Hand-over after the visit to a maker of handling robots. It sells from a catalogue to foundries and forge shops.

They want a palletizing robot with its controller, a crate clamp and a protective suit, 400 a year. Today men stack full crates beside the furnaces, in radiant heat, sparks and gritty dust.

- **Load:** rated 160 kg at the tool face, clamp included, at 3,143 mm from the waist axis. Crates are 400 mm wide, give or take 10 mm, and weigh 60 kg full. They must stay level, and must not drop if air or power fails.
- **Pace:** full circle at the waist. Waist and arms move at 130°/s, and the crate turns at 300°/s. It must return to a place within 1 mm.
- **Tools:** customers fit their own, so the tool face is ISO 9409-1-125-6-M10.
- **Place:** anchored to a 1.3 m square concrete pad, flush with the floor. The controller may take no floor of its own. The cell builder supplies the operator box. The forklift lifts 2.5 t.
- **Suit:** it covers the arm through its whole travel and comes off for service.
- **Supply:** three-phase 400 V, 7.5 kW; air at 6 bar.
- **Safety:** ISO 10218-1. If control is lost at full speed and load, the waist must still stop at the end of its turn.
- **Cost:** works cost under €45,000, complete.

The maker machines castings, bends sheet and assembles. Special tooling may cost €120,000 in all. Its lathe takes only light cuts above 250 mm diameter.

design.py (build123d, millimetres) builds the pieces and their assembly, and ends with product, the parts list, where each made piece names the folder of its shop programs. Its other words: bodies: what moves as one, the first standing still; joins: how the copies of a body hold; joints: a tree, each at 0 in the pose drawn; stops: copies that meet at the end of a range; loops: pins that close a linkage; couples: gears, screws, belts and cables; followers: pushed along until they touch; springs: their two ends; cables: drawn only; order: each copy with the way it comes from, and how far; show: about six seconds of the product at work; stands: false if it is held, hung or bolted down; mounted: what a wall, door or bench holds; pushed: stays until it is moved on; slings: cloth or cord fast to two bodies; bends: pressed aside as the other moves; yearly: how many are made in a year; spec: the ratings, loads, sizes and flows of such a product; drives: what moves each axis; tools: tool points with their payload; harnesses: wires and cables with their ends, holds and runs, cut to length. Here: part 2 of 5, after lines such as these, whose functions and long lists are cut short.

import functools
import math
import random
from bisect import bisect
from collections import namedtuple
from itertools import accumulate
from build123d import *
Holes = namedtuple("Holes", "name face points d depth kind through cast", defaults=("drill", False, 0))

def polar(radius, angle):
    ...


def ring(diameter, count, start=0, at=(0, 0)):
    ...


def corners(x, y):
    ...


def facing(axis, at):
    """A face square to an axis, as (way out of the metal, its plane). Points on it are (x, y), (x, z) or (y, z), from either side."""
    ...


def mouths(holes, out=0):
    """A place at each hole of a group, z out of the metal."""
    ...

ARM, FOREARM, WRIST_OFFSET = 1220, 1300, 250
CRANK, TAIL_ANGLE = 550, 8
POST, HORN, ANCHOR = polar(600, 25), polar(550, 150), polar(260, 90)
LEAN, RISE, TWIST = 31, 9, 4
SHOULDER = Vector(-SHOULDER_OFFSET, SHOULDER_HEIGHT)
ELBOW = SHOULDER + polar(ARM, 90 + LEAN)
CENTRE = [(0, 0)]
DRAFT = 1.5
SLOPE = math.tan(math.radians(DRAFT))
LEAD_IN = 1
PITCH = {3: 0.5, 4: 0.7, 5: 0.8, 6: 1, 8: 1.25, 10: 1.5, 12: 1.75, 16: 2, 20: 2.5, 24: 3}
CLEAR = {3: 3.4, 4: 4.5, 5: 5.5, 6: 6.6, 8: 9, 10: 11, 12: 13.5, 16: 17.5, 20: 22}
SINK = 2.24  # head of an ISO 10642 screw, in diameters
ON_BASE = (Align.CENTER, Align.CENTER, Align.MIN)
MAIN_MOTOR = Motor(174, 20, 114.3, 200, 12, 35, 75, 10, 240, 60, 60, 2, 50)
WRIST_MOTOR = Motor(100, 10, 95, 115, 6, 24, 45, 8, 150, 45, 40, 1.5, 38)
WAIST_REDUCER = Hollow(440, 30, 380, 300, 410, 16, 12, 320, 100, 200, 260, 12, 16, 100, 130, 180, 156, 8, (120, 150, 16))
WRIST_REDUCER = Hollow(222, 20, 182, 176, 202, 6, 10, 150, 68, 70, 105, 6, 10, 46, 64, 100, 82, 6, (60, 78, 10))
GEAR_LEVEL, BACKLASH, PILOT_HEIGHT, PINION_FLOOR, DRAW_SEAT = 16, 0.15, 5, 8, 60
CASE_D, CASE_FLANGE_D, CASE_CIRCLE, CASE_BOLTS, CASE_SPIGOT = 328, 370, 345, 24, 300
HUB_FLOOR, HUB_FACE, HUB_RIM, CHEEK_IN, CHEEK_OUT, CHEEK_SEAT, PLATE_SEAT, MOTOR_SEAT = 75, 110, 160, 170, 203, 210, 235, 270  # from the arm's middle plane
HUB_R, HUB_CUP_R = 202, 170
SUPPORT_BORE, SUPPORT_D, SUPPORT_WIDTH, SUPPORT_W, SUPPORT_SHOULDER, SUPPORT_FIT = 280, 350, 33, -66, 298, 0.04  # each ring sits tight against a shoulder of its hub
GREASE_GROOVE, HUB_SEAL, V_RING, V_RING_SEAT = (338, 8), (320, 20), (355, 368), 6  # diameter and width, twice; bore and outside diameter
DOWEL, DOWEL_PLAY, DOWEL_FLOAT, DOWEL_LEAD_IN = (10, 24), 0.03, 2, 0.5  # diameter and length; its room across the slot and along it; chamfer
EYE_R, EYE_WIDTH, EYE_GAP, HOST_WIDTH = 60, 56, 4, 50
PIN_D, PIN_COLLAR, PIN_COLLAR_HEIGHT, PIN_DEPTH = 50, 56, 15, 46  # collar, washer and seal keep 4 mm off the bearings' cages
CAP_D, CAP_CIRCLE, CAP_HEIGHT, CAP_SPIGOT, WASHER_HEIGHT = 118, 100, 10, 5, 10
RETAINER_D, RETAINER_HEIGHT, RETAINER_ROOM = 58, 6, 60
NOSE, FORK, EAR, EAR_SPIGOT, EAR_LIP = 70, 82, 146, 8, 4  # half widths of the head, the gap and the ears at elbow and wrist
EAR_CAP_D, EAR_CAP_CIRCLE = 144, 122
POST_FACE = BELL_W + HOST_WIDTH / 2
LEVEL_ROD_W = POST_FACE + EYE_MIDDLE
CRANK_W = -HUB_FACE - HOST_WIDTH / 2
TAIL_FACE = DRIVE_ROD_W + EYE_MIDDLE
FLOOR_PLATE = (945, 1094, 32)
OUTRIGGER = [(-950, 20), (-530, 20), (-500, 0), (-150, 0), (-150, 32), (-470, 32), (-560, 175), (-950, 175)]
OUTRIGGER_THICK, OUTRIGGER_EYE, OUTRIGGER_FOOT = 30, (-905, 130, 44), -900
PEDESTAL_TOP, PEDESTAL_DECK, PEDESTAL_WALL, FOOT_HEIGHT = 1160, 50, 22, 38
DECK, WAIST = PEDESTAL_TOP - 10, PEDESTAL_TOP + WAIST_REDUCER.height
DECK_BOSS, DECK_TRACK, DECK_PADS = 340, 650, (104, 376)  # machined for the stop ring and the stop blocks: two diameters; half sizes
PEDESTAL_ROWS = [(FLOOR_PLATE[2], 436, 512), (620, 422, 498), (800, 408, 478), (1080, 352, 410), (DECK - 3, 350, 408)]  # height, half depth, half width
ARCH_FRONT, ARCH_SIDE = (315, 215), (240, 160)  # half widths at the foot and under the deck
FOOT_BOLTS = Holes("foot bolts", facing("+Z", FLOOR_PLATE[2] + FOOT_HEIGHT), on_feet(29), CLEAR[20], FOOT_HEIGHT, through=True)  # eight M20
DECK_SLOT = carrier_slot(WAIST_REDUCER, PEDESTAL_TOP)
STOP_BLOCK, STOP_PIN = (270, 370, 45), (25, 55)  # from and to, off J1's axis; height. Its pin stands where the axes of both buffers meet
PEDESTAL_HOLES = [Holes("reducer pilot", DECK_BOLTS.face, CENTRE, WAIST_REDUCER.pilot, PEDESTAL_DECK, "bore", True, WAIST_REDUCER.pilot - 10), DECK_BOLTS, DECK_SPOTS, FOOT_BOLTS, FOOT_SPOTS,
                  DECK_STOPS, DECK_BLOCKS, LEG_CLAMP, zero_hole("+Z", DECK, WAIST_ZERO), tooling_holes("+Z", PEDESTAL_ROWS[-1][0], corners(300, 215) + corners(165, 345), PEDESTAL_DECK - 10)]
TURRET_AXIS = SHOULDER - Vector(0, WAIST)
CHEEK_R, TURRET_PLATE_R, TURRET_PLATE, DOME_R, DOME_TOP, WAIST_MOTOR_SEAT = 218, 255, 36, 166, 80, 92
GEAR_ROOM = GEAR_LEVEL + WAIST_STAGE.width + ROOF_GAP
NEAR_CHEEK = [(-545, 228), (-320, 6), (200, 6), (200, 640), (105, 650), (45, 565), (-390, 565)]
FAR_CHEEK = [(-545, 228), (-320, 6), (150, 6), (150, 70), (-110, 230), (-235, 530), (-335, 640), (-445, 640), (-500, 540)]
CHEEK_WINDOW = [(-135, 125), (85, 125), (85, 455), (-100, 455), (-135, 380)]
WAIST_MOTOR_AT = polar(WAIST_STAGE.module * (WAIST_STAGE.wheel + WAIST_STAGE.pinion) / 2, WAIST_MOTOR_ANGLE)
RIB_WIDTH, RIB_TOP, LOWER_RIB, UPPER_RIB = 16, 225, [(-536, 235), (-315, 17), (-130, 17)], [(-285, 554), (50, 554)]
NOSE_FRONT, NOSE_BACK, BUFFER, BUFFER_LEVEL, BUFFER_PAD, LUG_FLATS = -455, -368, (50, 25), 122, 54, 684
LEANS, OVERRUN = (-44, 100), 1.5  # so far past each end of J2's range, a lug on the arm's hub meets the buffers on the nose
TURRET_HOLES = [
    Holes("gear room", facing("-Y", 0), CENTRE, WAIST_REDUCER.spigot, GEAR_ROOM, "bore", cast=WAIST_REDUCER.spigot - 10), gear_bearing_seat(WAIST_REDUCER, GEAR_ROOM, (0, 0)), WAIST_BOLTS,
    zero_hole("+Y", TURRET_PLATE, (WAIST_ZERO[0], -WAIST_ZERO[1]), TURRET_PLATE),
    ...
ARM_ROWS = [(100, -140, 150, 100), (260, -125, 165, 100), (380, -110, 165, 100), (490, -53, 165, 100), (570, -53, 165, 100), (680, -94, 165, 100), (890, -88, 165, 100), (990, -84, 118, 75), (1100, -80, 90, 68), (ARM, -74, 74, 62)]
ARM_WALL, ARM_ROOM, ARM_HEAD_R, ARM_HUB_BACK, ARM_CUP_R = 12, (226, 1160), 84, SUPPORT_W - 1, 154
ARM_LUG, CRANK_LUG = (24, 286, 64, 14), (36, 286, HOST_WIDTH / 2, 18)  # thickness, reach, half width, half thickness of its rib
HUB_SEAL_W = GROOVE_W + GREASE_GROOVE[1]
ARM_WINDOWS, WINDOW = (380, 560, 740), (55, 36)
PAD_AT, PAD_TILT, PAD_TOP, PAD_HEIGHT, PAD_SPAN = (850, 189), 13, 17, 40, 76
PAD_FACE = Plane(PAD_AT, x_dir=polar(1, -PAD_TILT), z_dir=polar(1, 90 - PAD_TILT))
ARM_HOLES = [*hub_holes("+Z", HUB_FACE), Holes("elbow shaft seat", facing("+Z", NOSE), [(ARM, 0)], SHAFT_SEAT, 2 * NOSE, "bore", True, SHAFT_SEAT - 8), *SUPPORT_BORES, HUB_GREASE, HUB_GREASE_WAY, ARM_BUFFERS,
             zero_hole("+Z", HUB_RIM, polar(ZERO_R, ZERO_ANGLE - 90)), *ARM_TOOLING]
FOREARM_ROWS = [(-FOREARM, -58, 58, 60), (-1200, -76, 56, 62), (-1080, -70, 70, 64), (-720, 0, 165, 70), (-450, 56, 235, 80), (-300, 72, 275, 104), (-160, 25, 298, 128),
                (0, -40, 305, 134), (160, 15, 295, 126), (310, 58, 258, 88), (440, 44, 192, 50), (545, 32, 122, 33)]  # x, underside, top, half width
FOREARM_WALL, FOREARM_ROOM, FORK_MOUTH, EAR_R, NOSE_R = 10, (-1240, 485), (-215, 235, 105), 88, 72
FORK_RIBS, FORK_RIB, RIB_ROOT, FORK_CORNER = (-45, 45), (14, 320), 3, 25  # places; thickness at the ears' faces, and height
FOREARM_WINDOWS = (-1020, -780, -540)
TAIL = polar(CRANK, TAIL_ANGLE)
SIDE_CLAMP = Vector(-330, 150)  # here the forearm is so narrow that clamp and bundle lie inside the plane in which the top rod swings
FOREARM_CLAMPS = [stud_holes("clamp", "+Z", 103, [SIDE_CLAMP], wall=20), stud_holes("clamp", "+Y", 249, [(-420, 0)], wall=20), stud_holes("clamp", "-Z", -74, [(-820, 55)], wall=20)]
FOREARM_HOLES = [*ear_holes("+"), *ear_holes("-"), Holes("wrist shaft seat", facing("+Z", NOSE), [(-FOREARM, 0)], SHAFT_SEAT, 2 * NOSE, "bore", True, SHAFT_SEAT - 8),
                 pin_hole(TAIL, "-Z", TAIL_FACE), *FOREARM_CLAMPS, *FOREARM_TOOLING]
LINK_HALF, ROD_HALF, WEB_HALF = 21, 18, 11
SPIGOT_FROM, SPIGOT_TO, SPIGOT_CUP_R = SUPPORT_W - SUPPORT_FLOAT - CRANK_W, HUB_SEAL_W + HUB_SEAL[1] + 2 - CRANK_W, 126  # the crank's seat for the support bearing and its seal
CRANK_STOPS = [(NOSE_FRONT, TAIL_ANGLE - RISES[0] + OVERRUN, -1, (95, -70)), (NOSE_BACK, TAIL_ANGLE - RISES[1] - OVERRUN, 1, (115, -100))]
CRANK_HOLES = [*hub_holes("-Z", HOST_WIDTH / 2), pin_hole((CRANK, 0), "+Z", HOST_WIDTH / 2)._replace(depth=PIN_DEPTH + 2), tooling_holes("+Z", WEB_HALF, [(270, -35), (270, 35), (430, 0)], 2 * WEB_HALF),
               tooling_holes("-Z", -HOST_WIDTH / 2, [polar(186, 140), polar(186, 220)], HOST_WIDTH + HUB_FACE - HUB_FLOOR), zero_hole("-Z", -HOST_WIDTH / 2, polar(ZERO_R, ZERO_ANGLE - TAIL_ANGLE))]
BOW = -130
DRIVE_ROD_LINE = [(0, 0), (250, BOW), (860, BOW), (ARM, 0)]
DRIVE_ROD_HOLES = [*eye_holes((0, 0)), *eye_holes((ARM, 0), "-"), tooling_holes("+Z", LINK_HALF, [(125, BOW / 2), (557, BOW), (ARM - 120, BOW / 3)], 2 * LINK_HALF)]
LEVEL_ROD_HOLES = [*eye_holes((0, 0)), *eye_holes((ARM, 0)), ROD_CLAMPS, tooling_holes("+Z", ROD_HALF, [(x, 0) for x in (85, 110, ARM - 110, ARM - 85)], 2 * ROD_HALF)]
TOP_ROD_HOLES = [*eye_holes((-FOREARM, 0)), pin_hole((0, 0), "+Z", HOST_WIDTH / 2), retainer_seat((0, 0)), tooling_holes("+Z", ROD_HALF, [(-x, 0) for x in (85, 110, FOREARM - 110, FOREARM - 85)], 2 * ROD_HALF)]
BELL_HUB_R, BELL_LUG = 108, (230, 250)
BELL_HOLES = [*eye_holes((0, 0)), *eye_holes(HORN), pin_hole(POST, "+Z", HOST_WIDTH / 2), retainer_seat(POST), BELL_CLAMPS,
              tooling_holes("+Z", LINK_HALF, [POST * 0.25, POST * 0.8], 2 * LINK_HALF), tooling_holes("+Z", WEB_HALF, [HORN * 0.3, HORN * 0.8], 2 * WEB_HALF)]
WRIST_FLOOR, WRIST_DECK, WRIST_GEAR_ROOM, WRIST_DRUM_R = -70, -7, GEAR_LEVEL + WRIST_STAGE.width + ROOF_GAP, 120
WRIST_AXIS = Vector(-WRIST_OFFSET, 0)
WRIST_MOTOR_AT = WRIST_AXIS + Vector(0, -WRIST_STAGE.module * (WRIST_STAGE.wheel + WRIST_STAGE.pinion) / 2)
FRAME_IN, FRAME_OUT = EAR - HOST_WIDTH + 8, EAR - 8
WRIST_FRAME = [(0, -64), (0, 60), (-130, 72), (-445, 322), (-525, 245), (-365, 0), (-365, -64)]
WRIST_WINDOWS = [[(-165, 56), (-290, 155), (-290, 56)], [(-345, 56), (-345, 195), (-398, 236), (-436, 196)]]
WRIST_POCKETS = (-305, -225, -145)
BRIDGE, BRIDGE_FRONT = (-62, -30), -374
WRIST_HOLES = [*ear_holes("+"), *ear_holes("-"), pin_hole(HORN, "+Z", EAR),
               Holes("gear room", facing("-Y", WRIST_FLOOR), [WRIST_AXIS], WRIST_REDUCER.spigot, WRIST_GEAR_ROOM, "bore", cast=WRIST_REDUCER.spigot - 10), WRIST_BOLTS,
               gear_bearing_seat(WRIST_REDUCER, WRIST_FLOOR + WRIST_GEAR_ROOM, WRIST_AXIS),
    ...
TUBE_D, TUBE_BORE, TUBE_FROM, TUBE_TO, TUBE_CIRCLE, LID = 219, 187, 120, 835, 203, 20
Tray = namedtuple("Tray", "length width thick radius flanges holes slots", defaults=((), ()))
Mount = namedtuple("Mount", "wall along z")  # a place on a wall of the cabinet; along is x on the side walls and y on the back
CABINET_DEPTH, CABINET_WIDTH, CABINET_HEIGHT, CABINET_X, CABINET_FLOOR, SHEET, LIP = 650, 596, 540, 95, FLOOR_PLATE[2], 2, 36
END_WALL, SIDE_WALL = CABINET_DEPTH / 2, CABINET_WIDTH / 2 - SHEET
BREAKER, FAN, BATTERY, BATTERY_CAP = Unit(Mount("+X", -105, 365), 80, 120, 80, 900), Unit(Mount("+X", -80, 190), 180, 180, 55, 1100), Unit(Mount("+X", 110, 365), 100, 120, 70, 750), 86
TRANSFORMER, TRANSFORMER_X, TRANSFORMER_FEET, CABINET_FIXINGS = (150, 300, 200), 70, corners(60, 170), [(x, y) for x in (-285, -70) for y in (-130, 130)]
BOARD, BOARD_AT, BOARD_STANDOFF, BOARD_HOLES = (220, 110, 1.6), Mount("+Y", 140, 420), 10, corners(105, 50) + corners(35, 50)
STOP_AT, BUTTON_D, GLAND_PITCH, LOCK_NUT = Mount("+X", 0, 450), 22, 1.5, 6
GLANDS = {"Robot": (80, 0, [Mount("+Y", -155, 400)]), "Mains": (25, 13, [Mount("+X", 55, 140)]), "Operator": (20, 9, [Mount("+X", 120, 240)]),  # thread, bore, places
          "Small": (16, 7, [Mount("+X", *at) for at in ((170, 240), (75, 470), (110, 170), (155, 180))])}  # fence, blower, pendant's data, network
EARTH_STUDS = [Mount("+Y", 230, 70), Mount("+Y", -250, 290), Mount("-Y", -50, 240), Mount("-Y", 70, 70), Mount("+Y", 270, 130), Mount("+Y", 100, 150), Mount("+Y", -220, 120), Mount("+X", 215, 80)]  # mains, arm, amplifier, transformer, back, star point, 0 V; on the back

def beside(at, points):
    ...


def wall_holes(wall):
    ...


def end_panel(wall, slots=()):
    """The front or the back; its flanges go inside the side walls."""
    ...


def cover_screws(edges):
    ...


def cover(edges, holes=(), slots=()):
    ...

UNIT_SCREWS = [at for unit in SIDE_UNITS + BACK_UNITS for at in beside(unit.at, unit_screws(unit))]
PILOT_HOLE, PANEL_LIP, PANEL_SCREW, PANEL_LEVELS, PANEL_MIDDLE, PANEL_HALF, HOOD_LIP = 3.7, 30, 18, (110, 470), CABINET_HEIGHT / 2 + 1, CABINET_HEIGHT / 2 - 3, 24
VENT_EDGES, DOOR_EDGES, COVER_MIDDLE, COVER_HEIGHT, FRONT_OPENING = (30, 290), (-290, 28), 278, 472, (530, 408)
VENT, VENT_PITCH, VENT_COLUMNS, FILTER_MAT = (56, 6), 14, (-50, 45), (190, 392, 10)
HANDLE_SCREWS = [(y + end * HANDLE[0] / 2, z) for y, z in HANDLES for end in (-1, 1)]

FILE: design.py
PANEL_SCREWS = [[*(Mount(wall, sign * (END_WALL - PANEL_SCREW), z) for wall in ("+Y", "-Y") for z in PANEL_LEVELS), *(Mount(end, y, 22) for y in (-230, 230))] for end, sign in (("+X", 1), ("-X", -1))]
HOOD_SCREWS = [Mount(wall, along, CABINET_HEIGHT - 12) for wall, places in (("+Y", (-250, 100)), ("-Y", (-250, 100)), ("+X", (-180, 180)), ("-X", (-180, 180))) for along in places]
COVER_SCREWS = [at for edges in (VENT_EDGES, DOOR_EDGES) for at in beside(Mount("-X", sum(edges) / 2, COVER_MIDDLE), cover_screws(edges))]
WALL_HOLES = [(UNIT_SCREWS + PANEL_SCREWS[0] + PANEL_SCREWS[1], CLEAR[5]), (HOOD_SCREWS + COVER_SCREWS, PILOT_HOLE), (EARTH_STUDS, CLEAR[8]), (beside(BOARD_AT, BOARD_HOLES), CLEAR[3]),
              ([STOP_AT], BUTTON_D + 0.4), ([BREAKER.at], 44), ([BATTERY.at], BATTERY_CAP + 2), ([FAN.at], FAN.width - 10), *((places, d + 0.5) for d, _, places in GLANDS.values())]
CHASSIS = Tray(CABINET_DEPTH, CABINET_WIDTH, SHEET, SHEET,
               {**{wall: (CABINET_HEIGHT - SHEET, wall_holes(wall)) for wall in ("+Y", "-Y")}, **{end: (LIP, [(at.along, at.z, PILOT_HOLE) for at in PANEL_SCREWS[0][4:]]) for end in ("+X", "-X")}},
               [(TRANSFORMER_X + x, y, 6) for x, y in TRANSFORMER_FEET] + [(*at, CLEAR[8]) for at in CABINET_FIXINGS])
BACK_PANEL, FRONT_FRAME = end_panel("+X"), end_panel("-X", [(0, COVER_MIDDLE - PANEL_MIDDLE, *FRONT_OPENING)])
DOOR = cover(DOOR_EDGES, HANDLE_SCREWS)  # it lifts off, and carries no wires
# The fan blows filtered outside air over transformer and amplifier; it leaves by the vent cover's mat and a vent high in the skirt: 900 W warm it by 14 K.
VENT_COVER = cover(VENT_EDGES, slots=[(y, VENT_PITCH * k, *VENT) for y in VENT_COLUMNS for k in range(-13, 14)])
INLET_LEVEL, BLOWER_LEVEL, BLOWER_LENGTH, BLOWER_INLET, BLOWER_SCREWS = 455, 660, 90, 84, corners(44, 44)  # the suit's blower stands on the roof and draws from outside the skirt
ROOF = CABINET_FLOOR + CABINET_HEIGHT + SHEET
STAND = Tray(70, 140, 4, 5, {"+X": (150, [(y, BLOWER_LEVEL - ROOF + z, d) for y, z, d in [(0, 0, BLOWER_INLET + 2), *((*p, CLEAR[5]) for p in BLOWER_SCREWS)]])}, [(x - 5, y, CLEAR[5]) for x, y in corners(18, 56)])
STAND_X = END_WALL - STAND.length / 2
HOOD = Tray(CABINET_DEPTH + 4 * SHEET, CABINET_WIDTH + 2 * SHEET, SHEET, SHEET,
            {wall: (HOOD_LIP, [(at.along, CABINET_HEIGHT + SHEET - at.z, CLEAR[5]) for at in HOOD_SCREWS if at.wall == wall]) for wall in ("+X", "-X", "+Y", "-Y")}, [(STAND_X + x, y, PILOT_HOLE) for x, y, _ in STAND.holes])
# Swung to the side at full reach and load, the arm tips with 14.5 kN m against 12 of weight: eight M20 anchors hold the plate to the floor
FLOOR_HOLES = [Holes("anchors", facing("+Z", CABINET_FLOOR), corners(432, 507) + corners(170, 495), CLEAR[20], CABINET_FLOOR, through=True),
               Holes("pedestal bolts", facing("+Z", CABINET_FLOOR), FOOT_BOLTS.points, 20, CABINET_FLOOR, "tap", True),
               Holes("cabinet screws", facing("+Z", CABINET_FLOOR), [(CABINET_X + x, y) for x, y in CABINET_FIXINGS], 8, 18, "tap")]
OUTRIGGER_HOLE = Holes("levelling foot", facing("-Y", OUTRIGGER[0][1]), [(OUTRIGGER_FOOT, OUTRIGGER_THICK / 2)], 16, 36, "tap")

# ---------------------------------------------------------------- suit
# A panel is one side of a sleeve, lofted through rows (x, y of one seam; x, y of the other; height near the first, near the second; fullness).
# props (from, to, radius, height) are what it lies on; folds (from, to, half width, rise) are its long creases; openings are punched; at y = shelf it lies flat.
# A long panel is parted at the rows in cuts, and is then one section between them.
# A panel is sewn up from flat cuts, which lap along the rows and the columns of facets in seams.
Panel = namedtuple("Panel", "rows facet crumple props folds openings shelf cuts section seams", defaults=((), (), (), None, (), 0, ((), ())))


def turned_over(panel):
    """A panel for the far side, as it lies on its pad."""
    return panel._replace(rows=[(-ax, ay, -bx, *rest) for ax, ay, bx, *rest in panel.rows], props=[(over(a), over(b), *rest) for a, b, *rest in panel.props],
                          folds=[(over(a), over(b), *rest) for a, b, *rest in panel.folds])


def over(point):
    return Vector(-Vector(point).X, Vector(point).Y)


def opening(at, d, axis="+Z", level=450, depth=450):
    return Holes("opening", facing(axis, level), [at], d, depth)


def skirt_openings(rear):
    """For the hose in front, and for the controller and the blower behind."""
    return [opening((level, 0), d, "+X" if way > 0 else "-X", 560 * way, 150) for level, d, way in ((INLET_LEVEL, HOSE_D, -rear), (*SKIRT_WINDOW, rear), (BLOWER_LEVEL, HOSE_D, rear))]


def sleeve(*rows):
    """Rows for a straight panel, from (x, lower seam, upper seam, height, fullness)."""
    return [(x, y0, x, y1, height, height, full) for x, y0, y1, height, full in rows]


CLOTH, SETTLING, SHARPEST = 1.5, 8, math.cos(math.radians(98))
SEAM_ALLOWANCE, SEAM_STEP = 6, (4, 2 * CLOTH)  # on each cut edge; width and height of the step that a felled seam shows
BELL_FRONT, BELL_REAR, POST_TOP = ELBOW + HORN, ELBOW + POST, SHOULDER + POST
CAP_TOP = EYE_GAP + EYE_WIDTH + CAP_HEIGHT
POCKET_SEAT, POCKET_AT = MOTOR_SEAT + 14, SHOULDER + Vector(0, -60)
POCKET_DEPTH = MOTOR_SEAT + MAIN_MOTOR.stator + MAIN_MOTOR.brake + MAIN_MOTOR.encoder - POCKET_SEAT - CLOTH
POCKET_MOUTH, HOSE_D, HOOD_INLET = 350, 90, (-145, 75)
BODY_SEAMS = [(-650, 1275, 295, 1275), (-720, 1400, 335, 1400), (-740, 1600, 345, 1600), (-775, 1800, 325, 1790), (-915, 2020, 288, 2020), (-1030, 2220, 140, 2220), (-1120, 2400, 30, 2400),
              (-1205, 2580, -80, 2580), (-1245, 2690, -215, 2790), (-1280, 2735, -410, 2960), (-1330, 2755, -760, 3060), (-1410, 2760, -1120, 3080), (-1520, 2758, -1430, 3045), (-1640, 2750, -1640, 3025)]
NEAR_HEIGHTS = [(255, 285, 6), (275, 290, 6), (275, 285, 6), (240, 260, 5), (180, 140, 4), (174, 55, 4), (160, 45, 4), (148, 70, 4), (144, 120, 4), (142, 140, 5), (138, 146, 5), (130, 140, 6), (116, 120, 5), (102, 102, 5)]
FAR_HEIGHTS = [(270, 285, 6), (290, 280, 6), (300, 260, 6), (340, 230, 6), (380, 210, 6), (400, 190, 6), (400, 180, 6), (390, 170, 5), (360, 140, 4), (320, 130, 4), (280, 160, 4), (220, 170, 4), (170, 150, 4), (150, 150, 4)]
BODY_CUTS = (4, 7)
BODY_NEAR = Panel([seam + heights for seam, heights in zip(BODY_SEAMS, NEAR_HEIGHTS)], 56, 8,
                  [(POCKET_AT, POCKET_AT, 305, POCKET_SEAT), (POST_TOP + Vector(0, -30), POST_TOP + Vector(0, -60), 80, 240), (ELBOW, ELBOW, 140, EAR)], cuts=BODY_CUTS)
BODY_FAR = turned_over(Panel([seam + heights for seam, heights in zip(BODY_SEAMS, FAR_HEIGHTS)], 69, 9,
                             [(POCKET_AT, POCKET_AT, 305, POCKET_SEAT), (ELBOW, SHOULDER + ANCHOR + Vector(-90, 110), 150, LEVEL_ROD_W + TUBE_D / 2 + 14), (SHOULDER + ANCHOR, SHOULDER + ANCHOR, 75, POST_FACE + CAP_TOP + 55)], cuts=BODY_CUTS))
TURRET_NEAR = BODY_NEAR._replace(seams=((11,), (5, 23)), folds=[((-760, 1850), (-330, 1960), 70, 28), ((-300, 1960), (0, 1860), 60, 20)],
                                 openings=[opening(POCKET_AT, POCKET_MOUTH), opening(POST_TOP, 124), opening(POST_TOP + Vector(50, -190), 150)])
TURRET_FAR = BODY_FAR._replace(seams=((), (5, 22)), openings=[opening(over(POCKET_AT), POCKET_MOUTH)])
ARM_NEAR = BODY_NEAR._replace(section=1, seams=((), (26,)), crumple=4, folds=[((-1020, 2530), (-230, 2060), 95, 72), ((-850, 2530), (-120, 2100), 60, -26), ((-1070, 2440), (-700, 2060), 70, 36), ((-600, 2530), (-200, 2430), 60, 20)])
ARM_FAR = BODY_FAR._replace(section=1, folds=[((600, 2520), (50, 2080), 100, 45)])
ELBOW_NEAR = BODY_NEAR._replace(section=2, seams=((6,), (3, 25)), openings=[opening(ELBOW, 150), opening(ELBOW + SIDE_CLAMP.rotate(Axis.Z, -RISE), 130)])
ELBOW_FAR = BODY_FAR._replace(section=2, seams=((9, 16), (7, 23)))
BELL_SEAMS = [(-580, 240, 320, 0), (-570, 200, 350, 72), (-476, 110, 372, 84), (-300, -20, 305, 88), (-100, -135, 225, 92), (0, -155, 205, 92), (120, -145, 225, 90), (260, -95, 270, 84), (420, 10, 325, 60), (550, 130, 350, 50), (625, 190, 330, 46), (635, 225, 295, 0)]
BELL_COVER = Panel(sleeve(*((*row, 4.5) for row in BELL_SEAMS)), 40, 7, [(POST, POST + Vector(0, -150), 100, 50)],
                   [((-450, 240), (-90, -70), 50, 24), ((-20, 60), (330, 190), 45, 20), ((40, -60), (330, 60), 45, 16), ((-380, 290), (-40, 130), 40, 14)], [opening(POST, 132), opening(Vector(BELL_LUG) + Vector(0, 25), 76)],
                   seams=((3, 36), (3, 9)))
FOREARM_ROWS_CLOTH = [(-600, -25, 235), (-800, -70, 185), (-1000, -100, 130), (-1195, -100, 96)]
NAME_PAD = ((-900, 38), 42, 74)
FOREARM_NEAR = Panel(sleeve(*((*row, 92, 4.5) for row in FOREARM_ROWS_CLOTH)), 40, 4, [(NAME_PAD[0], NAME_PAD[0], 62, NAME_PAD[2])], [((-620, 180), (-820, -20), 45, 14), ((-980, 100), (-1150, -40), 40, 10)], seams=((), (2,)))
FOREARM_FAR = turned_over(Panel(sleeve(*((*row, height, 4) for row, height in zip(FOREARM_ROWS_CLOTH, (140, 145, 160, 195)))), 52, 5, seams=((), (7,))))
HOOD_SEAMS = [(100, -132, 100, 190), (20, -118, -20, 225), (-40, -108, -200, 285), (-72, -106, -350, 395), (-90, -108, -450, 440), (-102, -112, -530, 395), (-111, -118, -566, 280),
              (-118, -125, -478, 60), (-123, -133, -470, -100), (-126, -148, -385, -148)]
HOOD_CAP = ((0, 0), (0, 0), 88, EAR + CAP_HEIGHT)
HOOD_NEAR = Panel([seam + heights for seam, heights in zip(HOOD_SEAMS, [(150, 120, 5), *[(190, 135, 6)] * 4, *[(190, 150, 7)] * 2, (185, 172, 5), (180, 172, 5), (128, 128, 2)])], 42, 7,
                  [(HORN, HORN + polar(420, -RISE), 85, EAR - 4), (HORN, HORN, 125, EAR - 4), HOOD_CAP], [((-430, 120), (-150, -70), 50, 24), ((-330, 100), (60, 100), 42, 14)], [opening(HORN, 138)],
                  seams=((14, 30), (6, 20)))
HOOD_FAR = turned_over(Panel([seam + heights for seam, heights in zip(HOOD_SEAMS, [(215, 190, 5), (230, 200, 5), (260, 240, 6), (290, 190, 6), (300, 140, 5), (300, 90, 4), (290, 80, 3.5), (290, 150, 4), (270, 170, 4), (128, 128, 2)])], 52, 7,
                             [((-250, 110), (-240, 190), 70, 258)], openings=[opening(over(HOOD_INLET), HOSE_D, "+Y", 330, 160)], seams=((12, 15, 23), (7, 16))))
TOP_SLEEVE = Panel(sleeve((-FOREARM - 98, -35, 45, 0, 3), (-FOREARM - 88, -70, 95, 72, 4), (-FOREARM, -125, 150, 92, 4), (-FOREARM + 90, -85, 145, 84, 4), (-FOREARM + 130, -33, 66, 58, 5), (-700, -32, 54, 58, 5), (-110, -32, 46, 57, 5)),
                   36, 8, seams=((5, 8), (3, 8)))
ROD_BOOT = Panel(sleeve((-88, -30, 30, 0, 3), (-80, -58, 58, 66, 4), (0, -84, 84, 74, 5), (70, -70, 70, 72, 5), (115, -40, 40, 56, 6), (215, -38, 38, 55, 6)), 30, 3, seams=((), (2, 7)))
ROD_SLEEVE = Panel(sleeve((215, -46, 46, 108, 4), (300, -52, 52, 112, 4), (400, -35, 35, 96, 3), (820, -35, 35, 96, 3), (ARM - 290, -44, 44, 106, 4), (ARM - 215, -44, 44, 102, 4)), 34, 3, seams=((), (3, 6)))
ROD_BACKING, TOP_BACKING = (40, ARM - 40, -42, 42), (40 - FOREARM, -110, -35, 56)
# A motor's pocket is one flat cut, folded to a tapering box: two of its walls lap round the corners, and all four are sewn to the cover by a brim.
POCKET_END, POCKET_ROOT, POCKET_FOLD, POCKET_LAP, LAP_GAP = (110, 160), (190, 205), 3, 16, 0.1  # half sizes, twice; inside radius; width of laps and brims
Flap = namedtuple("Flap", "a b angle corners flaps", defaults=((),))  # it hangs on the left of the edge from a to b; its corners are given from the middle of that edge, beyond the fold
SKIRT_WINDOW, SKIRT_VENT = (CABINET_FLOOR + COVER_MIDDLE, 460), (880, 280)  # height and diameter
SHELF = DECK + STOP_BLOCK[2]  # the skirt's top lies on the stop blocks, clear of the ring's ears
SKIRT = Panel([(-x, z, x, z, y, y, full) for z, x, y, full in [(FLOOR_PLATE[2] + 6, 490, 545, 16), (300, 492, 548, 15), (640, 478, 550, 14), (830, 448, 520, 13), (1090, 390, 448, 12), (SHELF - 23, 370, 428, 12),
                                                            (SHELF, 335, 392, 10), (SHELF, 262, 262, 2), (SHELF + 16, 240, 240, 2), (WAIST - 8, 238, 238, 2)]], 66, 7,
              folds=[((-330, 160), (120, 720), 70, 20), ((200, 1050), (330, 380), 66, 14)], openings=skirt_openings(1), shelf=SHELF, seams=((3, 18, 21), (8, 22)))  # hem, top and collar; corners
FAR_SKIRT = SKIRT._replace(openings=[*skirt_openings(-1), opening((0, SKIRT_VENT[0]), SKIRT_VENT[1], "+Z", 600, 200)])
# Between the arm covers and their neighbours, leaves sewn edge to edge lie folded inward like a bellows
# At the apex the seams part by 1520 behind the elbow, 880 behind the shoulder and 790 before it. All round, and clear of their seam allowances, the leaves open 15 % further than needed.
Pleat = namedtuple("Pleat", "cut way reach hem leaves hinge swing")  # which seam, rear (1) or front, how far it runs along the sides and lies inside the covers, and by what angle it opens about its hinge
PLEAT_RESERVE, ARMS_FOLDED = 1.15, 23  # the least angle between the two arms
PLEATS = {"Elbow pleat": Pleat(1, 1, 640, 10, 22, ELBOW, 90 + LEAN + RISE - ARMS_FOLDED), "Rear pleat": Pleat(0, 1, 360, 2, 32, SHOULDER, LEANS[1] - LEAN),
          "Front pleat": Pleat(0, -1, 300, 8, 32, SHOULDER, LEAN - LEANS[0])}

# ---------------------------------------------------------------- air hose of the suit
HOSE_ROOT, HOSE_BORE, HOSE_PITCH, STRAP_WIDTH, STRAP_STAND, STRAP_TAIL = 85, 83, 24, 28, 80, 230
CUFF_BEND, CUFF_SPIGOT, INLET_X, OUTLET_LEVEL = 55, 60, -570, 312
STRAP_POINTS = [((-750, 40, 1690), (-0.25, 0.1, 1)), ((-1000, 150, 2200), (-0.7, 0.1, 0.8))]
HOSE_LOOP = [(-580, -5, 220), (-710, -70, 62), (-940, -140, 54), (-1180, -47, 54), (-1290, 290, 59), (-1235, 640, 98), (-1130, 630, 185), (-1070, 454, 290), (-1054, 280, 160), (-990, 150, 62), (-860, 60, 88),
             (-700, -85, 225), (-600, -135, 390), (-575, -120, 600), (-610, -50, 930), (-725, 10, 1280)]
HOSE_TOP = [(-1340, 270, 2490), (-1615, 262, 2775), (-1890, 230, 3065), (-2160, 130, 3175)]
HOSE_ON_ROOF = [(100, 0, BLOWER_LEVEL), (-150, 0, 655), (-270, 0, 620), (-345, 0, 505)]
LINE_ON_ROD = [(-1150, 52, 36), (-925, 14, 42), (-690, 6, 42)]  # a loose test lead, tied along the top rod and plugged into nothing
LINE_HANGING = [(-2090, -260, 2130), (-2078, -270, 1190), (-2135, -275, 550), (-2076, -278, 105), (-1946, -278, 6), (-1720, -180, 6), (-1548, -43, 6)]

# ================================================================ features
def post(d, z0, z1, points=CENTRE, mode=Mode.ADD):
    """Cylinders along z."""
    with Locations(Pos(0, 0, min(z0, z1))), Locations(*points):
        Cylinder(d / 2, abs(z1 - z0), align=ON_BASE, mode=mode)


def bore(d, z0, z1, points=CENTRE):
    post(d, z0, z1, points, Mode.SUBTRACT)


def block(x0, x1, y0, y1, z0, z1, mode=Mode.ADD):
    with Locations(((x0 + x1) / 2, (y0 + y1) / 2, (z0 + z1) / 2)):
        Box(abs(x1 - x0), abs(y1 - y0), abs(z1 - z0), mode=mode)


def drum(d, y0, y1, at=(0, 0), mode=Mode.ADD):
    """A cylinder along y, at (x, z)."""
    with Locations(Plane((Vector(at).X, y0, Vector(at).Y), z_dir=(0, 1, 0))):
        Cylinder(d / 2, y1 - y0, align=ON_BASE, mode=mode)


def boss(at, radius, top, root=0, mode=Mode.ADD):
    """A drafted boss, or a pocket, that has its radius at the top and widens toward the root."""
    height = abs(top - root)
    with Locations(Plane((Vector(at).X, Vector(at).Y, root), x_dir=(1, 0, 0), z_dir=(0, 0, top - root))):
        Cone(radius + SLOPE * height, radius, height, align=ON_BASE, mode=mode)


def barrel(at, radius, low, high):
    """A boss on both sides of the parting."""
    widest = radius + SLOPE * max(high, -low)
    for top in (low, high):
        boss(at, widest - SLOPE * abs(top), top)


def drill(*groups):
    """Cuts groups of holes. A blind thread has three pitches of tap drill under it, and a bore its lead-in."""
    tools = []
    for holes in groups:
        r, depth = holes.d / 2, holes.depth + 2 * holes.through
        steps = [(r, 0), (r, -depth)]
        if holes.kind == "tap" and not holes.through:
            pitch = PITCH[holes.d]
            steps += [(r - pitch / 2, -depth), (r - pitch / 2, -depth - 3 * pitch)]
        elif holes.kind == "bore":
            steps[:1] = [(r + LEAD_IN, 0), (r, -LEAD_IN)]
        elif holes.kind == "sink":
            steps = [(SINK * r, 0), (CLEAR[holes.d] / 2, CLEAR[holes.d] / 2 - SINK * r), (CLEAR[holes.d] / 2, -depth)]
        tool = Solid.revolve(Plane.XZ * Face(Wire.make_polygon([(0, steps[0][1]), *steps, (0, steps[-1][1])])), 360, Axis.Z)
        tools += [mouth * tool for mouth in mouths(holes)]
    if tools:
        add(tools, mode=Mode.SUBTRACT)


def dowel_slot(slot):
    """The room of a slot that points to the z axis, with its lead-in."""
    mouth = Plane(mouths(slot)[0].position, x_dir=slot.points[0], z_dir=-slot.face[0])
    with BuildPart() as part:
        with BuildSketch(mouth):
            SlotCenterToCenter(DOWEL_FLOAT, slot.d + 2 * DOWEL_LEAD_IN)
        extrude(amount=DOWEL_LEAD_IN, both=True)
        chamfer(part.edges().group_by(Axis.Z)[0], DOWEL_LEAD_IN)
        extrude(part.faces().sort_by(Axis.Z)[0], slot.depth - DOWEL_LEAD_IN)
    return part.part


def outline(points, radius=0):
    """A polygon with round corners."""
    points = [Vector(p) for p in points]
    clockwise = sum(a.cross(b).Z for a, b in zip(points, points[1:] + points[:1])) < 0
    with BuildSketch() as sketch:
        Polygon(*(points[::-1] if clockwise else points), align=None)
        if radius:
            fillet(sketch.vertices(), radius)
    return sketch.sketch


def band(line, widths):
    """The corners of a strip along a line of points."""
    line = [Vector(p) for p in line]
    runs = [(b - a).normalized() for a, b in zip(line, line[1:])]
    across = [Vector(-(a + b).Y, (a + b).X) / (1 + a.dot(b)) for a, b in zip(runs[:1] + runs, runs + runs[-1:])]
    return [p - n * w / 2 for p, n, w in zip(line, across, widths)] + [p + n * w / 2 for p, n, w in zip(line, across, widths)][::-1]


def drafted(sketch, root, top, edge=0):
    """A sketch drawn from root to top with draft, its top edge rounded."""
    with BuildPart() as part:
        extrude(sketch, abs(top - root), taper=DRAFT)
        if edge:
            fillet(part.edges().group_by(Axis.Z)[-1], edge)
    return Pos(0, 0, root) * (part.part if top > root else part.part.mirror(Plane.XY))


def eased(rows, x):
    """The row at x, on curves that pass through the given rows and never overshoot them."""
    rates = [[(v - u) / (b[0] - a[0]) for u, v in zip(a, b)] for a, b in zip(rows, rows[1:])]
    slopes = [rates[0], *([2 * p * q / (p + q) if p * q > 0 else 0 for p, q in zip(a, b)] for a, b in zip(rates, rates[1:])), rates[-1]]
    k = min(max(bisect([row[0] for row in rows], x) - 1, 0), len(rows) - 2)
    h = rows[k + 1][0] - rows[k][0]
    t = (x - rows[k][0]) / h
    return [(1 + 2 * t) * (1 - t) ** 2 * a + t * (1 - t) ** 2 * h * p + t * t * (3 - 2 * t) * b + t * t * (t - 1) * h * q for a, b, p, q in zip(rows[k], rows[k + 1], slopes[k], slopes[k + 1])]

def limb(rows, wall=0, span=None, radius=26, count=24):
    """An arm's body, lofted through drafted box sections with round corners; with a wall, the room inside it."""
    first, last = span or (rows[0][0], rows[-1][0])
    sections = []
    for k in range(count + 1):
        x, y0, y1, half = eased(rows, first + (last - first) * k / count)
        y0, y1, half = y0 + wall, y1 - wall, half - wall
        lean = SLOPE * half
        face = Face(Wire.make_polygon([(y1, 0), (y1 - lean, half), (y0 + lean, half), (y0, 0), (y0 + lean, -half), (y1 - lean, -half)]))
        face = face.fillet_2d(radius - wall, [v for v in face.vertices() if abs(v.Y) > 1])
        sections.append(Plane.YZ.offset(x) * face.outer_wire())
    return Solid.make_loft(sections)


def windows(rows, places, out):
    """The oval core openings in an arm's front or top wall, standing out of it by so much."""
    ovals = [Plane((x, eased(rows, x)[2] - 45, 0), x_dir=(1, 0, 0), z_dir=(0, 1, 0)) * Face(Wire(Edge.make_ellipse(*WINDOW))) for x in places]
    return [Solid.extrude(oval, (0, 45 + out, 0)) for oval in ovals]


def contour(steps, edge, sign):
    """The (radius, z) corners of a turned outside (sign 1) or bore (-1), its free edges chamfered."""
    points = []
    for k, (d, z0, z1) in enumerate(steps):
        r = d / 2
        free = [edge and (j < 0 or j == len(steps) or sign * (d - steps[j][0]) > 4 * edge) for j in (k - 1, k + 1)]
        points += [(r - sign * edge, z0), (r, z0 + edge)] if free[0] else [(r, z0)]
        points += [(r, z1 - edge), (r - sign * edge, z1)] if free[1] else [(r, z1)]
    return points


def turn(sizes):
    """Revolves a turned piece and drills it."""
    inside = contour(sizes.inside, sizes.edge, -1)
    revolve(Plane.XZ * outline([(0, sizes.outside[0][1]), *contour(sizes.outside, sizes.edge, 1), (0, sizes.outside[-1][2])]), Axis.Z)
    if inside:
        d, _, floor = sizes.inside[-1]
        inside = inside if floor == sizes.outside[-1][2] else inside[:-2] + [(d / 2, floor)]
        revolve(Plane.XZ * outline([(0, inside[0][1]), *inside, (0, floor)]), Axis.Z, mode=Mode.SUBTRACT)
    drill(*sizes.holes)


def tooth_gaps(module, teeth):
    """The gaps of a 20 degree involute gear, with a tooth on the x axis."""
    pitch = module * teeth / 2
    base, root, tip = pitch * math.cos(math.radians(20)), pitch - 1.25 * module, pitch + 1.2 * module

    def involute(r):
        angle = math.acos(min(base / r, 1))
        return math.tan(angle) - angle

    def flank(r, sign):
        return polar(r, sign * math.degrees((math.pi * module / 2 + BACKLASH) / (2 * pitch) + involute(r) - involute(pitch)))

    start = max(base, root)
    sides = [[flank(start + (tip - start) * k / 4, sign) for k in range(5)] for sign in (-1, 1)]
    bottom = [sides[1][0], *([flank(root, 1), flank(root, -1)] if root < base else []), sides[0][0]]
    gap = Face(Wire([Edge.make_spline(sides[0]), Edge.make_line(sides[0][-1], sides[1][-1]), Edge.make_spline(sides[1][::-1]), *map(Edge.make_line, bottom, bottom[1:])]))
    return [Rot(0, 0, 360 * (k + 0.5) / teeth) * gap for k in range(teeth)]


def tray_base(tray):
    """The flat part of a tray's base: x0, x1, y0, y1."""
    bend = tray.radius + tray.thick
    return [float(edge[0] + "1") * (size / 2 - bend * (edge in tray.flanges)) for edge, size in (("-X", tray.length), ("+X", tray.length), ("-Y", tray.width), ("+Y", tray.width))]


def flange_edge(tray, edge):
    """A flange's free edge, as two (along, height)."""
    height, _, *shape = tray.flanges[edge]
    x0, x1, y0, y1 = tray_base(tray)
    return shape[0] if shape else [(along, height) for along in ((y0, y1) if edge[1] == "X" else (x0, x1))]


def reliefs(tray):
    """The notches (x0, x1, y0, y1) where a flange ends inside the blank."""
    x0, x1, y0, y1 = tray_base(tray)
    notches = []
    for edge in tray.flanges:
        root, sign = {"-X": x0, "+X": x1, "-Y": y0, "+Y": y1}[edge], float(edge[0] + "1")
        for (along, _), end in zip(flange_edge(tray, edge), (y0, y1) if edge[1] == "X" else (x0, x1)):
            if abs(along - end) > 0.1:
                spans = sorted((root, root - sign * tray.thick)), sorted((along, end))
                notches.append([v for span in (spans if edge[1] == "X" else spans[::-1]) for v in span])
    return notches


def slot_face(x, y, width, height):
    return Pos(x, y) * outline(corners(width / 2, height / 2), min(width, height, 20) / 2 - 0.5)


def fold(tray):
    """A sheet with its flanges bent up."""
    t, bend = tray.thick, tray.radius + tray.thick
    groups = [Holes("", facing("+Z", t), [(x, y)], d, t) for x, y, d in tray.holes]
    block(*tray_base(tray), 0, t)
    for notch in reliefs(tray):
        block(*notch, 0, t, Mode.SUBTRACT)
    for edge, (_, holes, *_) in tray.flanges.items():
        sign, half = float(edge[0] + "1"), (tray.length if edge[1] == "X" else tray.width) / 2
        out, wall = facing(edge, sign * half)
        (a, height_a), (b, height_b) = flange_edge(tray, edge)
        extrude(wall * outline([(a, bend), (b, bend), (b, height_b), (a, height_a)]), t, dir=-out)
        root = [out * (half - bend) + wall.x_dir * along + Vector(0, 0, z) for along, z in ((a, 0), (b, 0), (b, t), (a, t))]
        add(Solid.revolve(Face(Wire.make_polygon(root)), 90, Axis(out * (half - bend) + Vector(0, 0, bend), out.cross(Vector(0, 0, 1)))))
        groups += [Holes("", (out, wall), [(along, z)], d, t, through=True) for along, z, d in holes]
    drill(*groups)
    if tray.slots:
        extrude([slot_face(*slot).face() for slot in tray.slots], t, mode=Mode.SUBTRACT)


# ================================================================ castings: each <name>_casting(stock) is the piece before its holes, with stock on the machined faces
def pedestal_loft(rows, inset=0):
    cut = 75 - 0.6 * inset
    plans = [[(sx * (x - inset - a), sy * (y - inset - b), z) for sx, sy in corners(1, 1) for a, b in ((0, cut), (cut, 0))[::sx * sy]] for z, x, y in rows]
    return Solid.make_loft([Wire.make_polygon(plan) for plan in plans], ruled=True)


def pedestal_body(stock=0):
    with BuildPart() as part:
        add(pedestal_loft([(FLOOR_PLATE[2] - stock, *(half + SLOPE * stock for half in PEDESTAL_ROWS[0][1:])), *PEDESTAL_ROWS[1:]]))
        boss((0, 0), DECK_TRACK / 2, DECK + stock, DECK - 10)
        add(drafted(outline(corners(*DECK_PADS), 10), DECK - 10, DECK + stock))
        if stock:
            boss((0, 0), DECK_BOSS / 2 + stock, PEDESTAL_TOP + stock, DECK)
        else:
            post(DECK_BOSS, DECK, PEDESTAL_TOP)
            chamfer(part.edges().group_by(Axis.Z)[-1], LEAD_IN)
    return part.part


def pedestal_room():
    """The room between the four legs, and the arches."""
    deck, sole = PEDESTAL_TOP - PEDESTAL_DECK, FLOOR_PLATE[2] + FOOT_HEIGHT
    with BuildPart() as part:
        add(pedestal_loft([(sole, *PEDESTAL_ROWS[0][1:]), *PEDESTAL_ROWS[1:3], (deck, *PEDESTAL_ROWS[4][1:])], PEDESTAL_WALL))
        for plane, (foot, head) in ((Plane.YZ, ARCH_FRONT), (Plane.XZ, ARCH_SIDE)):
            arch = [(foot, -60), (foot, 720), (foot - 30, 900), (head, deck - 25)]
            extrude(plane * outline(arch + [(-a, z) for a, z in arch[::-1]], 50), 560, both=True)
    return part.part


def make_pedestal():
    with BuildPart() as part:
        add(pedestal_body())
        add(pedestal_room(), mode=Mode.SUBTRACT)
        drill(*PEDESTAL_HOLES)
        add(dowel_slot(DECK_SLOT), mode=Mode.SUBTRACT)
    return part.part


def turret_casting(stock=0):
    with BuildPart() as part:
        for sign, cheek, lug in ((1, NEAR_CHEEK, POST), (-1, FAR_CHEEK, ANCHOR)):
            add(drafted(outline(cheek, 20), sign * CHEEK_IN, sign * CHEEK_OUT, 6))
            add(drafted(Pos(TURRET_AXIS) * Face(Wire.make_circle(CHEEK_R)), sign * CHEEK_IN, sign * (CHEEK_OUT + 2), 8))
            boss(TURRET_AXIS, CASE_FLANGE_D / 2 + 3, sign * (CHEEK_SEAT + stock), sign * CHEEK_IN)
            boss(TURRET_AXIS + lug, EYE_R - 6, sign * (POST_FACE + stock), sign * CHEEK_IN)
        for sign, rib in ((1, UPPER_RIB), (1, LOWER_RIB), (-1, LOWER_RIB)):
            add(drafted(outline(band(rib, [RIB_WIDTH] * len(rib)), 6), sign * (CHEEK_OUT - 8), sign * RIB_TOP, 4))
        add(drafted(outline(CHEEK_WINDOW, 35), CHEEK_SEAT, CHEEK_IN - 1), mode=Mode.SUBTRACT)
        floor = [(-325, 10), (140, 10), (140, TURRET_PLATE), (-312, TURRET_PLATE), (NOSE_BACK, 90), (NOSE_BACK, 155), (NOSE_FRONT, 155), (NOSE_FRONT, 90), (-402, 90)]
        extrude(outline(floor, 8), CHEEK_IN, both=True)
        drum(2 * TURRET_PLATE_R, 10, TURRET_PLATE)
        drum(WAIST_REDUCER.d + 10, -stock, 20)
        drum(2 * DOME_R, 20, DOME_TOP)
        drum(MAIN_MOTOR.side, 20, WAIST_MOTOR_SEAT + stock, WAIST_MOTOR_AT)
        block(95, 196, 20, DOME_TOP, WAIST_MOTOR_AT.Y, CHEEK_IN)  # web from the motor's seat to the cheek
        for at in ring(MAIN_MOTOR.circle - 8, 4, 45, WAIST_MOTOR_AT):
            drum(38, 20, WAIST_MOTOR_SEAT + stock, at)
        drum(72, PINION_FLOOR, WAIST_MOTOR_SEAT + 10, WAIST_MOTOR_AT, Mode.SUBTRACT)
        drum(WAIST_REDUCER.spigot - 10, -10, GEAR_ROOM, mode=Mode.SUBTRACT)
        drum(WAIST_REDUCER.tube - 4, 0, DOME_TOP + 10, mode=Mode.SUBTRACT)
        for sign, lug in ((1, POST), (-1, ANCHOR)):
            boss(TURRET_AXIS, CASE_D / 2 - 5, sign * CHEEK_IN, sign * (CHEEK_SEAT + 10), Mode.SUBTRACT)
            boss(TURRET_AXIS + lug, RETAINER_ROOM / 2, sign * (POST_FACE - HOST_WIDTH), sign * CHEEK_IN, Mode.SUBTRACT)
    return part.part


def make_turret():
    with BuildPart() as part:
        add(turret_casting())
        block(-500, 250, LUG_FLATS, LUG_FLATS + 20, -POST_FACE, POST_FACE, Mode.SUBTRACT)  # it stands on these flats to be bored
        drill(*TURRET_HOLES)
    return part.part


def lug_face(nose, angle, way):
    """The plane of a hub that lies on the buffers of that face of the nose when its link stands at that angle."""
    return Rot(0, 0, -angle) * Pos(nose + way * BUFFER[1] - TURRET_AXIS.X, 0)


def stop_lug(sizes, nose, angle, way, tail):
    """A ribbed lug on a hub; tail: where its rib runs out."""
    thick, reach, half, rib = sizes
    face, root = lug_face(nose, angle, way), 20 - HUB_CUP_R
    for sign in (1, -1):
        add(drafted(face * outline([(0, root), (0, -reach), (way * thick, -reach), (way * (thick + 12), root)], 6), 0, sign * half, 3))
        add(drafted(face * outline([(way * 6, root), (way * 6, 4 - reach), (way * thick, 4 - reach), (way * tail[0], tail[1])], 6), 0, sign * rib, 3))


def lower_arm_body(stock=0):
    with BuildPart() as part:
        add(limb(ARM_ROWS))
        boss((0, 0), HUB_R + 12, ARM_HUB_BACK + 2, -HUB_RIM, Mode.SUBTRACT)  # room for the crank's hub
        barrel((0, 0), HUB_R, ARM_HUB_BACK - stock, HUB_RIM + stock)
        stop_lug(ARM_LUG, NOSE_FRONT, 90 + LEANS[1] + OVERRUN, -1, (160, -195))
        stop_lug(ARM_LUG, NOSE_BACK, 90 + LEANS[0] - OVERRUN, 1, (115, -100))
        boss((0, 0), HUB_CUP_R, HUB_FACE + stock, HUB_RIM + 10, Mode.SUBTRACT)
        boss((0, 0), ARM_CUP_R, HUB_FLOOR, -HUB_RIM, Mode.SUBTRACT)
        barrel((ARM, 0), ARM_HEAD_R, -NOSE - stock, NOSE + stock)
        with BuildSketch(PAD_FACE):
            SlotCenterToCenter(PAD_SPAN, BUFFER_PAD, rotation=90)
        extrude(amount=-PAD_HEIGHT)
    return part.part


def lower_arm_room(prints=20):
    with BuildPart() as part:
        add(limb(ARM_ROWS, ARM_WALL, ARM_ROOM))
        add(windows(ARM_ROWS, ARM_WINDOWS, prints))
        with BuildSketch(PAD_FACE.offset(-PAD_TOP)):
            SlotCenterToCenter(PAD_SPAN, BUFFER_PAD - 2 * ARM_WALL, rotation=90)
        extrude(amount=-PAD_HEIGHT)
    return part.part


def hub_room():
    """The hub is cored wider behind the seal's shoulder."""
    return drafted(Face(Wire.make_circle(HUB_CUP_R + 12)), HUB_SEAL_W + HUB_SEAL[1] + 5, HUB_FLOOR, 5)


def make_lower_arm():
    with BuildPart() as part:
        add(lower_arm_body())
        add(hub_room(), mode=Mode.SUBTRACT)
        add(lower_arm_room(), mode=Mode.SUBTRACT)
        drill(*ARM_HOLES)
    return part.part


def forearm_body(stock=0):
    with BuildPart() as part:
        add(limb(FOREARM_ROWS, count=30))
        barrel((0, 0), EAR_R, -EAR - stock, EAR + stock)
        barrel((-FOREARM, 0), NOSE_R, -NOSE - stock, NOSE + stock)
        barrel(TAIL, EYE_R - 3, TAIL_FACE - stock, -TAIL_FACE)
        boss(*NAME_PAD, NAME_PAD[2] - 14)
        boss(TAIL, RETAINER_ROOM / 2, TAIL_FACE + HOST_WIDTH, 10 - TAIL_FACE, Mode.SUBTRACT)
        with Locations(*(mouths(clamp, -14)[0] for clamp in FOREARM_CLAMPS)):
            Cone(20, 16, 14, align=ON_BASE)
    return part.part


def forearm_room(prints=30):
    (front, rear, top), (thick, height) = FORK_MOUTH, FORK_RIB
    with BuildPart() as part:
        add(limb(FOREARM_ROWS, FOREARM_WALL, FOREARM_ROOM, count=30))
        bore(2 * EAR_R - 30, -EAR, EAR)
        add([drafted(Pos(x, height / 2) * outline(corners(thick / 2, height / 2)), sign * EAR, 0) for x in FORK_RIBS for sign in (1, -1)], mode=Mode.SUBTRACT)
        fillet([edge for edge in part.edges(Select.NEW) if abs(edge.center().Z) > 1], RIB_ROOT)
        for sign in (1, -1):
            add(drafted(outline([(front, -150), (rear, -150), (rear, top), (front, top)], FORK_CORNER + 5), 0, sign * FORK, FORK_CORNER))
        add(windows(FOREARM_ROWS, FOREARM_WINDOWS, prints))
    return part.part


def make_forearm():
    with BuildPart() as part:
        add(forearm_body())
        add(forearm_room(), mode=Mode.SUBTRACT)
        drill(*FOREARM_HOLES)
    return part.part


def shank(line, widths, half, recess=None):
    """A link's shank on both sides of the parting; recess: the line and widths of the panels that leave it an I-section."""
    for sign in (1, -1):
        add(drafted(outline(band(line, widths), 12), 0, sign * half, 6))
        for panel in recess or ():
            add(drafted(outline(band(*panel), 12), sign * (half + 1), sign * WEB_HALF, 4), mode=Mode.SUBTRACT)


def crank_casting(stock=0):
    half, back = HOST_WIDTH / 2, -HUB_FLOOR - CRANK_W
    with BuildPart() as part:
        shank([(100, 0), (CRANK, 0)], (250, 100), LINK_HALF, [([(230, 0), (470, 0)], (145, 65))])
        barrel((0, 0), HUB_R, -half, back + stock)
        for stop in CRANK_STOPS:
            stop_lug(CRANK_LUG, *stop)
        for d, top in ((V_RING[0], back + V_RING_SEAT), (SUPPORT_SHOULDER, SPIGOT_FROM), (SUPPORT_BORE + SUPPORT_FIT, SPIGOT_TO)):
            if stock:
                boss((0, 0), d / 2 + stock, top + stock, back)
            else:
                post(d, back, top)
        boss((0, 0), SPIGOT_CUP_R, back, SPIGOT_TO + 10, Mode.SUBTRACT)
        boss((0, 0), HUB_CUP_R, half - stock, -half - 1, Mode.SUBTRACT)
        barrel((CRANK, 0), EYE_R - 3, half - PIN_DEPTH - 2, half + stock)
    return part.part


def make_crank():
    with BuildPart() as part:
        add(crank_casting())
        chamfer(part.edges().group_by(Axis.Z)[-1].sort_by(SortBy.LENGTH)[-1], LEAD_IN)
        drill(*CRANK_HOLES)
    return part.part


def drive_rod_casting(stock=0):
    half = EYE_WIDTH / 2
    with BuildPart() as part:
        shank(DRIVE_ROD_LINE, (76, 96, 96, 76), LINK_HALF, [([(a, BOW), (b, BOW)], (52, 52)) for a, b in ((265, 545), (570, 845))])
        barrel((0, 0), EYE_R, -half, half + stock)
        barrel((ARM, 0), EYE_R, -half - stock, half)
    return part.part


def make_drive_rod():
    with BuildPart() as part:
        add(drive_rod_casting())
        drill(*DRIVE_ROD_HOLES)
    return part.part


def levelling_rod_casting(stock=0):
    with BuildPart() as part:
        shank([(0, 0), (ARM, 0)], (52, 52), ROD_HALF)
        for x in (0, ARM):
            barrel((x, 0), EYE_R, -EYE_WIDTH / 2 - stock, EYE_WIDTH / 2 + stock)
    return part.part


def make_levelling_rod():
    with BuildPart() as part:
        add(levelling_rod_casting())
        drill(*LEVEL_ROD_HOLES)
    return part.part


def top_rod_casting(stock=0):
    with BuildPart() as part:
        shank([(-FOREARM, 0), (0, 0)], (46, 46), ROD_HALF)
        barrel((-FOREARM, 0), EYE_R, -EYE_WIDTH / 2 - stock, EYE_WIDTH / 2 + stock)
        barrel((0, 0), EYE_R - 10, -EYE_WIDTH / 2 - stock, HOST_WIDTH / 2 + stock)
    return part.part


def make_top_rod():
    with BuildPart() as part:
        add(top_rod_casting())
        drill(*TOP_ROD_HOLES)
    return part.part


def bell_crank_casting(stock=0):
    with BuildPart() as part:
        shank([(0, 0), HORN], (180, 104), LINK_HALF, [([HORN * 0.25, HORN * 0.85], (105, 62))])
        shank([(0, 0), POST * 0.5 + Vector(-12, 26), POST], (190, 170, 100), LINK_HALF)
        drum(32, BELL_LUG[1] - 50, BELL_LUG[1], (BELL_LUG[0], 0))
        barrel((0, 0), BELL_HUB_R, -LINK_HALF - 2, LINK_HALF + 2)
        for at in ((0, 0), HORN):
            barrel(at, EYE_R + 8, -EYE_WIDTH / 2 - stock, EYE_WIDTH / 2 + stock)
        barrel(POST, EYE_R, -EYE_WIDTH / 2 - stock, HOST_WIDTH / 2 + stock)
    return part.part


def make_bell_crank():
    with BuildPart() as part:
        add(bell_crank_casting())
        drill(*BELL_HOLES)
    return part.part


def wrist_casting(stock=0):
    with BuildPart() as part:
        add(drafted(outline(WRIST_FRAME, 14), FRAME_IN, FRAME_OUT, 5))
        for window in WRIST_WINDOWS:
            add(drafted(outline(window, 12), EAR, FRAME_IN - 1), mode=Mode.SUBTRACT)
        for x in WRIST_POCKETS:
            add(drafted(Pos(x, -6) * outline(corners(32, 38), 10), EAR, FRAME_OUT - 14, 4), mode=Mode.SUBTRACT)
        add(drafted(outline([(0, -64), (0, 60), (-150, -12), (-215, -12), (-215, -64)], 14), -FRAME_IN, -FRAME_OUT, 5))
        extrude(outline([(BRIDGE_FRONT, BRIDGE[0]), (-98, BRIDGE[0]), (-98, BRIDGE[1]), (BRIDGE_FRONT, BRIDGE[1])], 5), FRAME_IN, both=True)
        for sign in (1, -1):
            boss((0, 0), EAR_CAP_D / 2 + 2, sign * (EAR + stock), sign * FORK)
        boss(HORN, EYE_R + 4, EAR + stock, EAR - HOST_WIDTH)
        drum(2 * WRIST_DRUM_R, WRIST_FLOOR - stock, WRIST_DECK, WRIST_AXIS)
        drum(WRIST_MOTOR.circle + 24, WRIST_FLOOR, WRIST_DECK + stock, WRIST_MOTOR_AT)
        add(drafted(Pos(WRIST_AXIS) * strip_face(-42, 42, WRIST_FLOOR + 2, WRIST_DECK - 2), WRIST_MOTOR_AT.Y - 45, WRIST_MOTOR_AT.Y - 72))  # it lies on this pad to be bored
        drum(WRIST_REDUCER.spigot - 10, WRIST_FLOOR - 10, WRIST_FLOOR + WRIST_GEAR_ROOM, WRIST_AXIS, Mode.SUBTRACT)
        drum(WRIST_MOTOR.pilot - 8, WRIST_FLOOR + PINION_FLOOR, WRIST_DECK + 10, WRIST_MOTOR_AT, Mode.SUBTRACT)
        drum(WRIST_REDUCER.tube - 4, WRIST_FLOOR, WRIST_DECK + 10, WRIST_AXIS, Mode.SUBTRACT)
    return part.part


def make_wrist_housing():
    with BuildPart() as part:
        add(wrist_casting())
        drill(*WRIST_HOLES)
    return part.part


# ================================================================ suit
def away(point, a, b):
    """The step (x, y) from the line between a and b to the point, seen along z."""
    (x, y, *_), (ax, ay, *_), (bx, by, *_) = point, a, b
    x, y, dx, dy = x - ax, y - ay, bx - ax, by - ay
    along = min(max((x * dx + y * dy) / max(dx * dx + dy * dy, 1), 0), 1)
    return x - dx * along, y - dy * along


def apart(point, a, b):
    return math.hypot(*away(point, a, b))


def spaced(points, count):
    """Points at even steps along a line of points."""
    run = [0, *accumulate((b - a).length for a, b in zip(points, points[1:]))]
    spots = [(bisect(run, s := run[-1] * k / count) - 1, s) for k in range(count)]
    return [points[i] + (points[i + 1] - points[i]) * ((s - run[i]) / (run[i + 1] - run[i])) for i, s in spots] + points[-1:]


def drape(panel):
    """The inner face of a panel before it is creased, as rows of points from seam to seam."""
    run = [0, *accumulate(max(math.dist(a[:2] + a[4:5], b[:2] + b[4:5]), math.dist(a[2:4] + a[5:6], b[2:4] + b[5:6])) for a, b in zip(panel.rows, panel.rows[1:]))]
    table, stations, seams, arcs = [(s, *row) for s, row in zip(run, panel.rows)], [0], [0], []
    for cut in (*panel.cuts, -1):
        start = stations[-1]
        count = round((run[cut] - start) / panel.facet)
        stations += [start + (run[cut] - start) * i / count for i in range(1, count + 1)]
        seams.append(len(stations) - 1)
    for station in stations:
        _, ax, ay, bx, by, first, second, full = eased(table, station)
        arc = []
        for k in range(61):
            cos, sin = math.cos(k * math.pi / 60), math.sin(k * math.pi / 60) * (k < 60)
            reach = (abs(cos) ** full + sin ** full) ** (-1 / full)
            t = (1 - cos * reach) / 2
            p = ax + (bx - ax) * t, ay + (by - ay) * t
            z, edge = (first + (second - first) * t) * sin * reach, 60 * math.sqrt(max(min(t, 1 - t), 0) * math.hypot(bx - ax, by - ay))
            for a, b, radius, top in panel.props:
                slack = 1.2 * max(apart(p, a, b) - radius, 0)
                z = min(max(z, min(top - slack, edge)), top + slack)
            arc.append(Vector(*p, z * (0 < k < 60 and first > 0.01)))
        arcs.append(arc)
    across = max(round(max(sum((b - a).length for a, b in zip(arc, arc[1:])) for arc in arcs) / panel.facet), 6)
    return [spaced(arc, across) for arc in arcs[seams[panel.section]:seams[panel.section + 1] + 1]]


def creases(panel, grid, chance):
    """A panel's folds and its smaller wrinkles: (from, to, half width) in rows and columns, and rise."""
    cells = [(i, j) for i in range(len(grid)) for j in range(len(grid[0]))]
    lines = [(*(min(cells, key=lambda cell: apart(grid[cell[0]][cell[1]], end, end)) for end in (a, b)), width / panel.facet, rise) for a, b, width, rise in panel.folds]
    for start in chance.sample(cells, len(cells) // 22):
        run = polar(chance.uniform(2, 5), chance.gauss(0, 35))
        lines.append((tuple(Vector(start) - run), tuple(Vector(start) + run), 1, panel.crumple * chance.uniform(1, 2)))
    return lines


def fans(points, triangles):
    """The normals of the triangles round each point."""
    normals = {k: [] for k in points}
    for a, b, c in triangles:
        normal = (points[b] - points[a]).cross(points[c] - points[a]).normalized()
        for k in (a, b, c):
            normals[k].append(normal)
    return normals


def halves(points, rising):
    """Two triangles for each cell between the rows and columns of points; rising tells which diagonal parts it."""
    rows, columns, triangles = sorted({i for i, _ in points}), sorted({j for _, j in points}), []
    for i, below in zip(rows, rows[1:]):
        for j, beside in zip(columns, columns[1:]):
            a, b, c, d = (i, j), (below, j), (below, beside), (i, beside)
            triangles += [(a, b, c), (a, c, d)] if rising[int(i), int(j)] else [(a, b, d), (b, c, d)]
    return triangles


def felled(panel, points, ways):
    """The points with one more line beside each seam, from which the lap stands out; ways: outward, at those points that lie on nothing."""
    points, (width, height) = dict(points), SEAM_STEP
    for (di, dj), lines in zip(((1, 0), (0, 1)), panel.seams):
        for (i, j), p in list(points.items()):
            if i * di + j * dj in lines:
                run = points[i + di, j + dj] - p
                points[i + di / 2, j + dj / 2] = p + run * min(width / run.length, 0.4)
    return {(i, j): p + ways.get((int(i), int(j)), Vector()) * height * (i in panel.seams[0] or j in panel.seams[1]) for (i, j), p in points.items()}
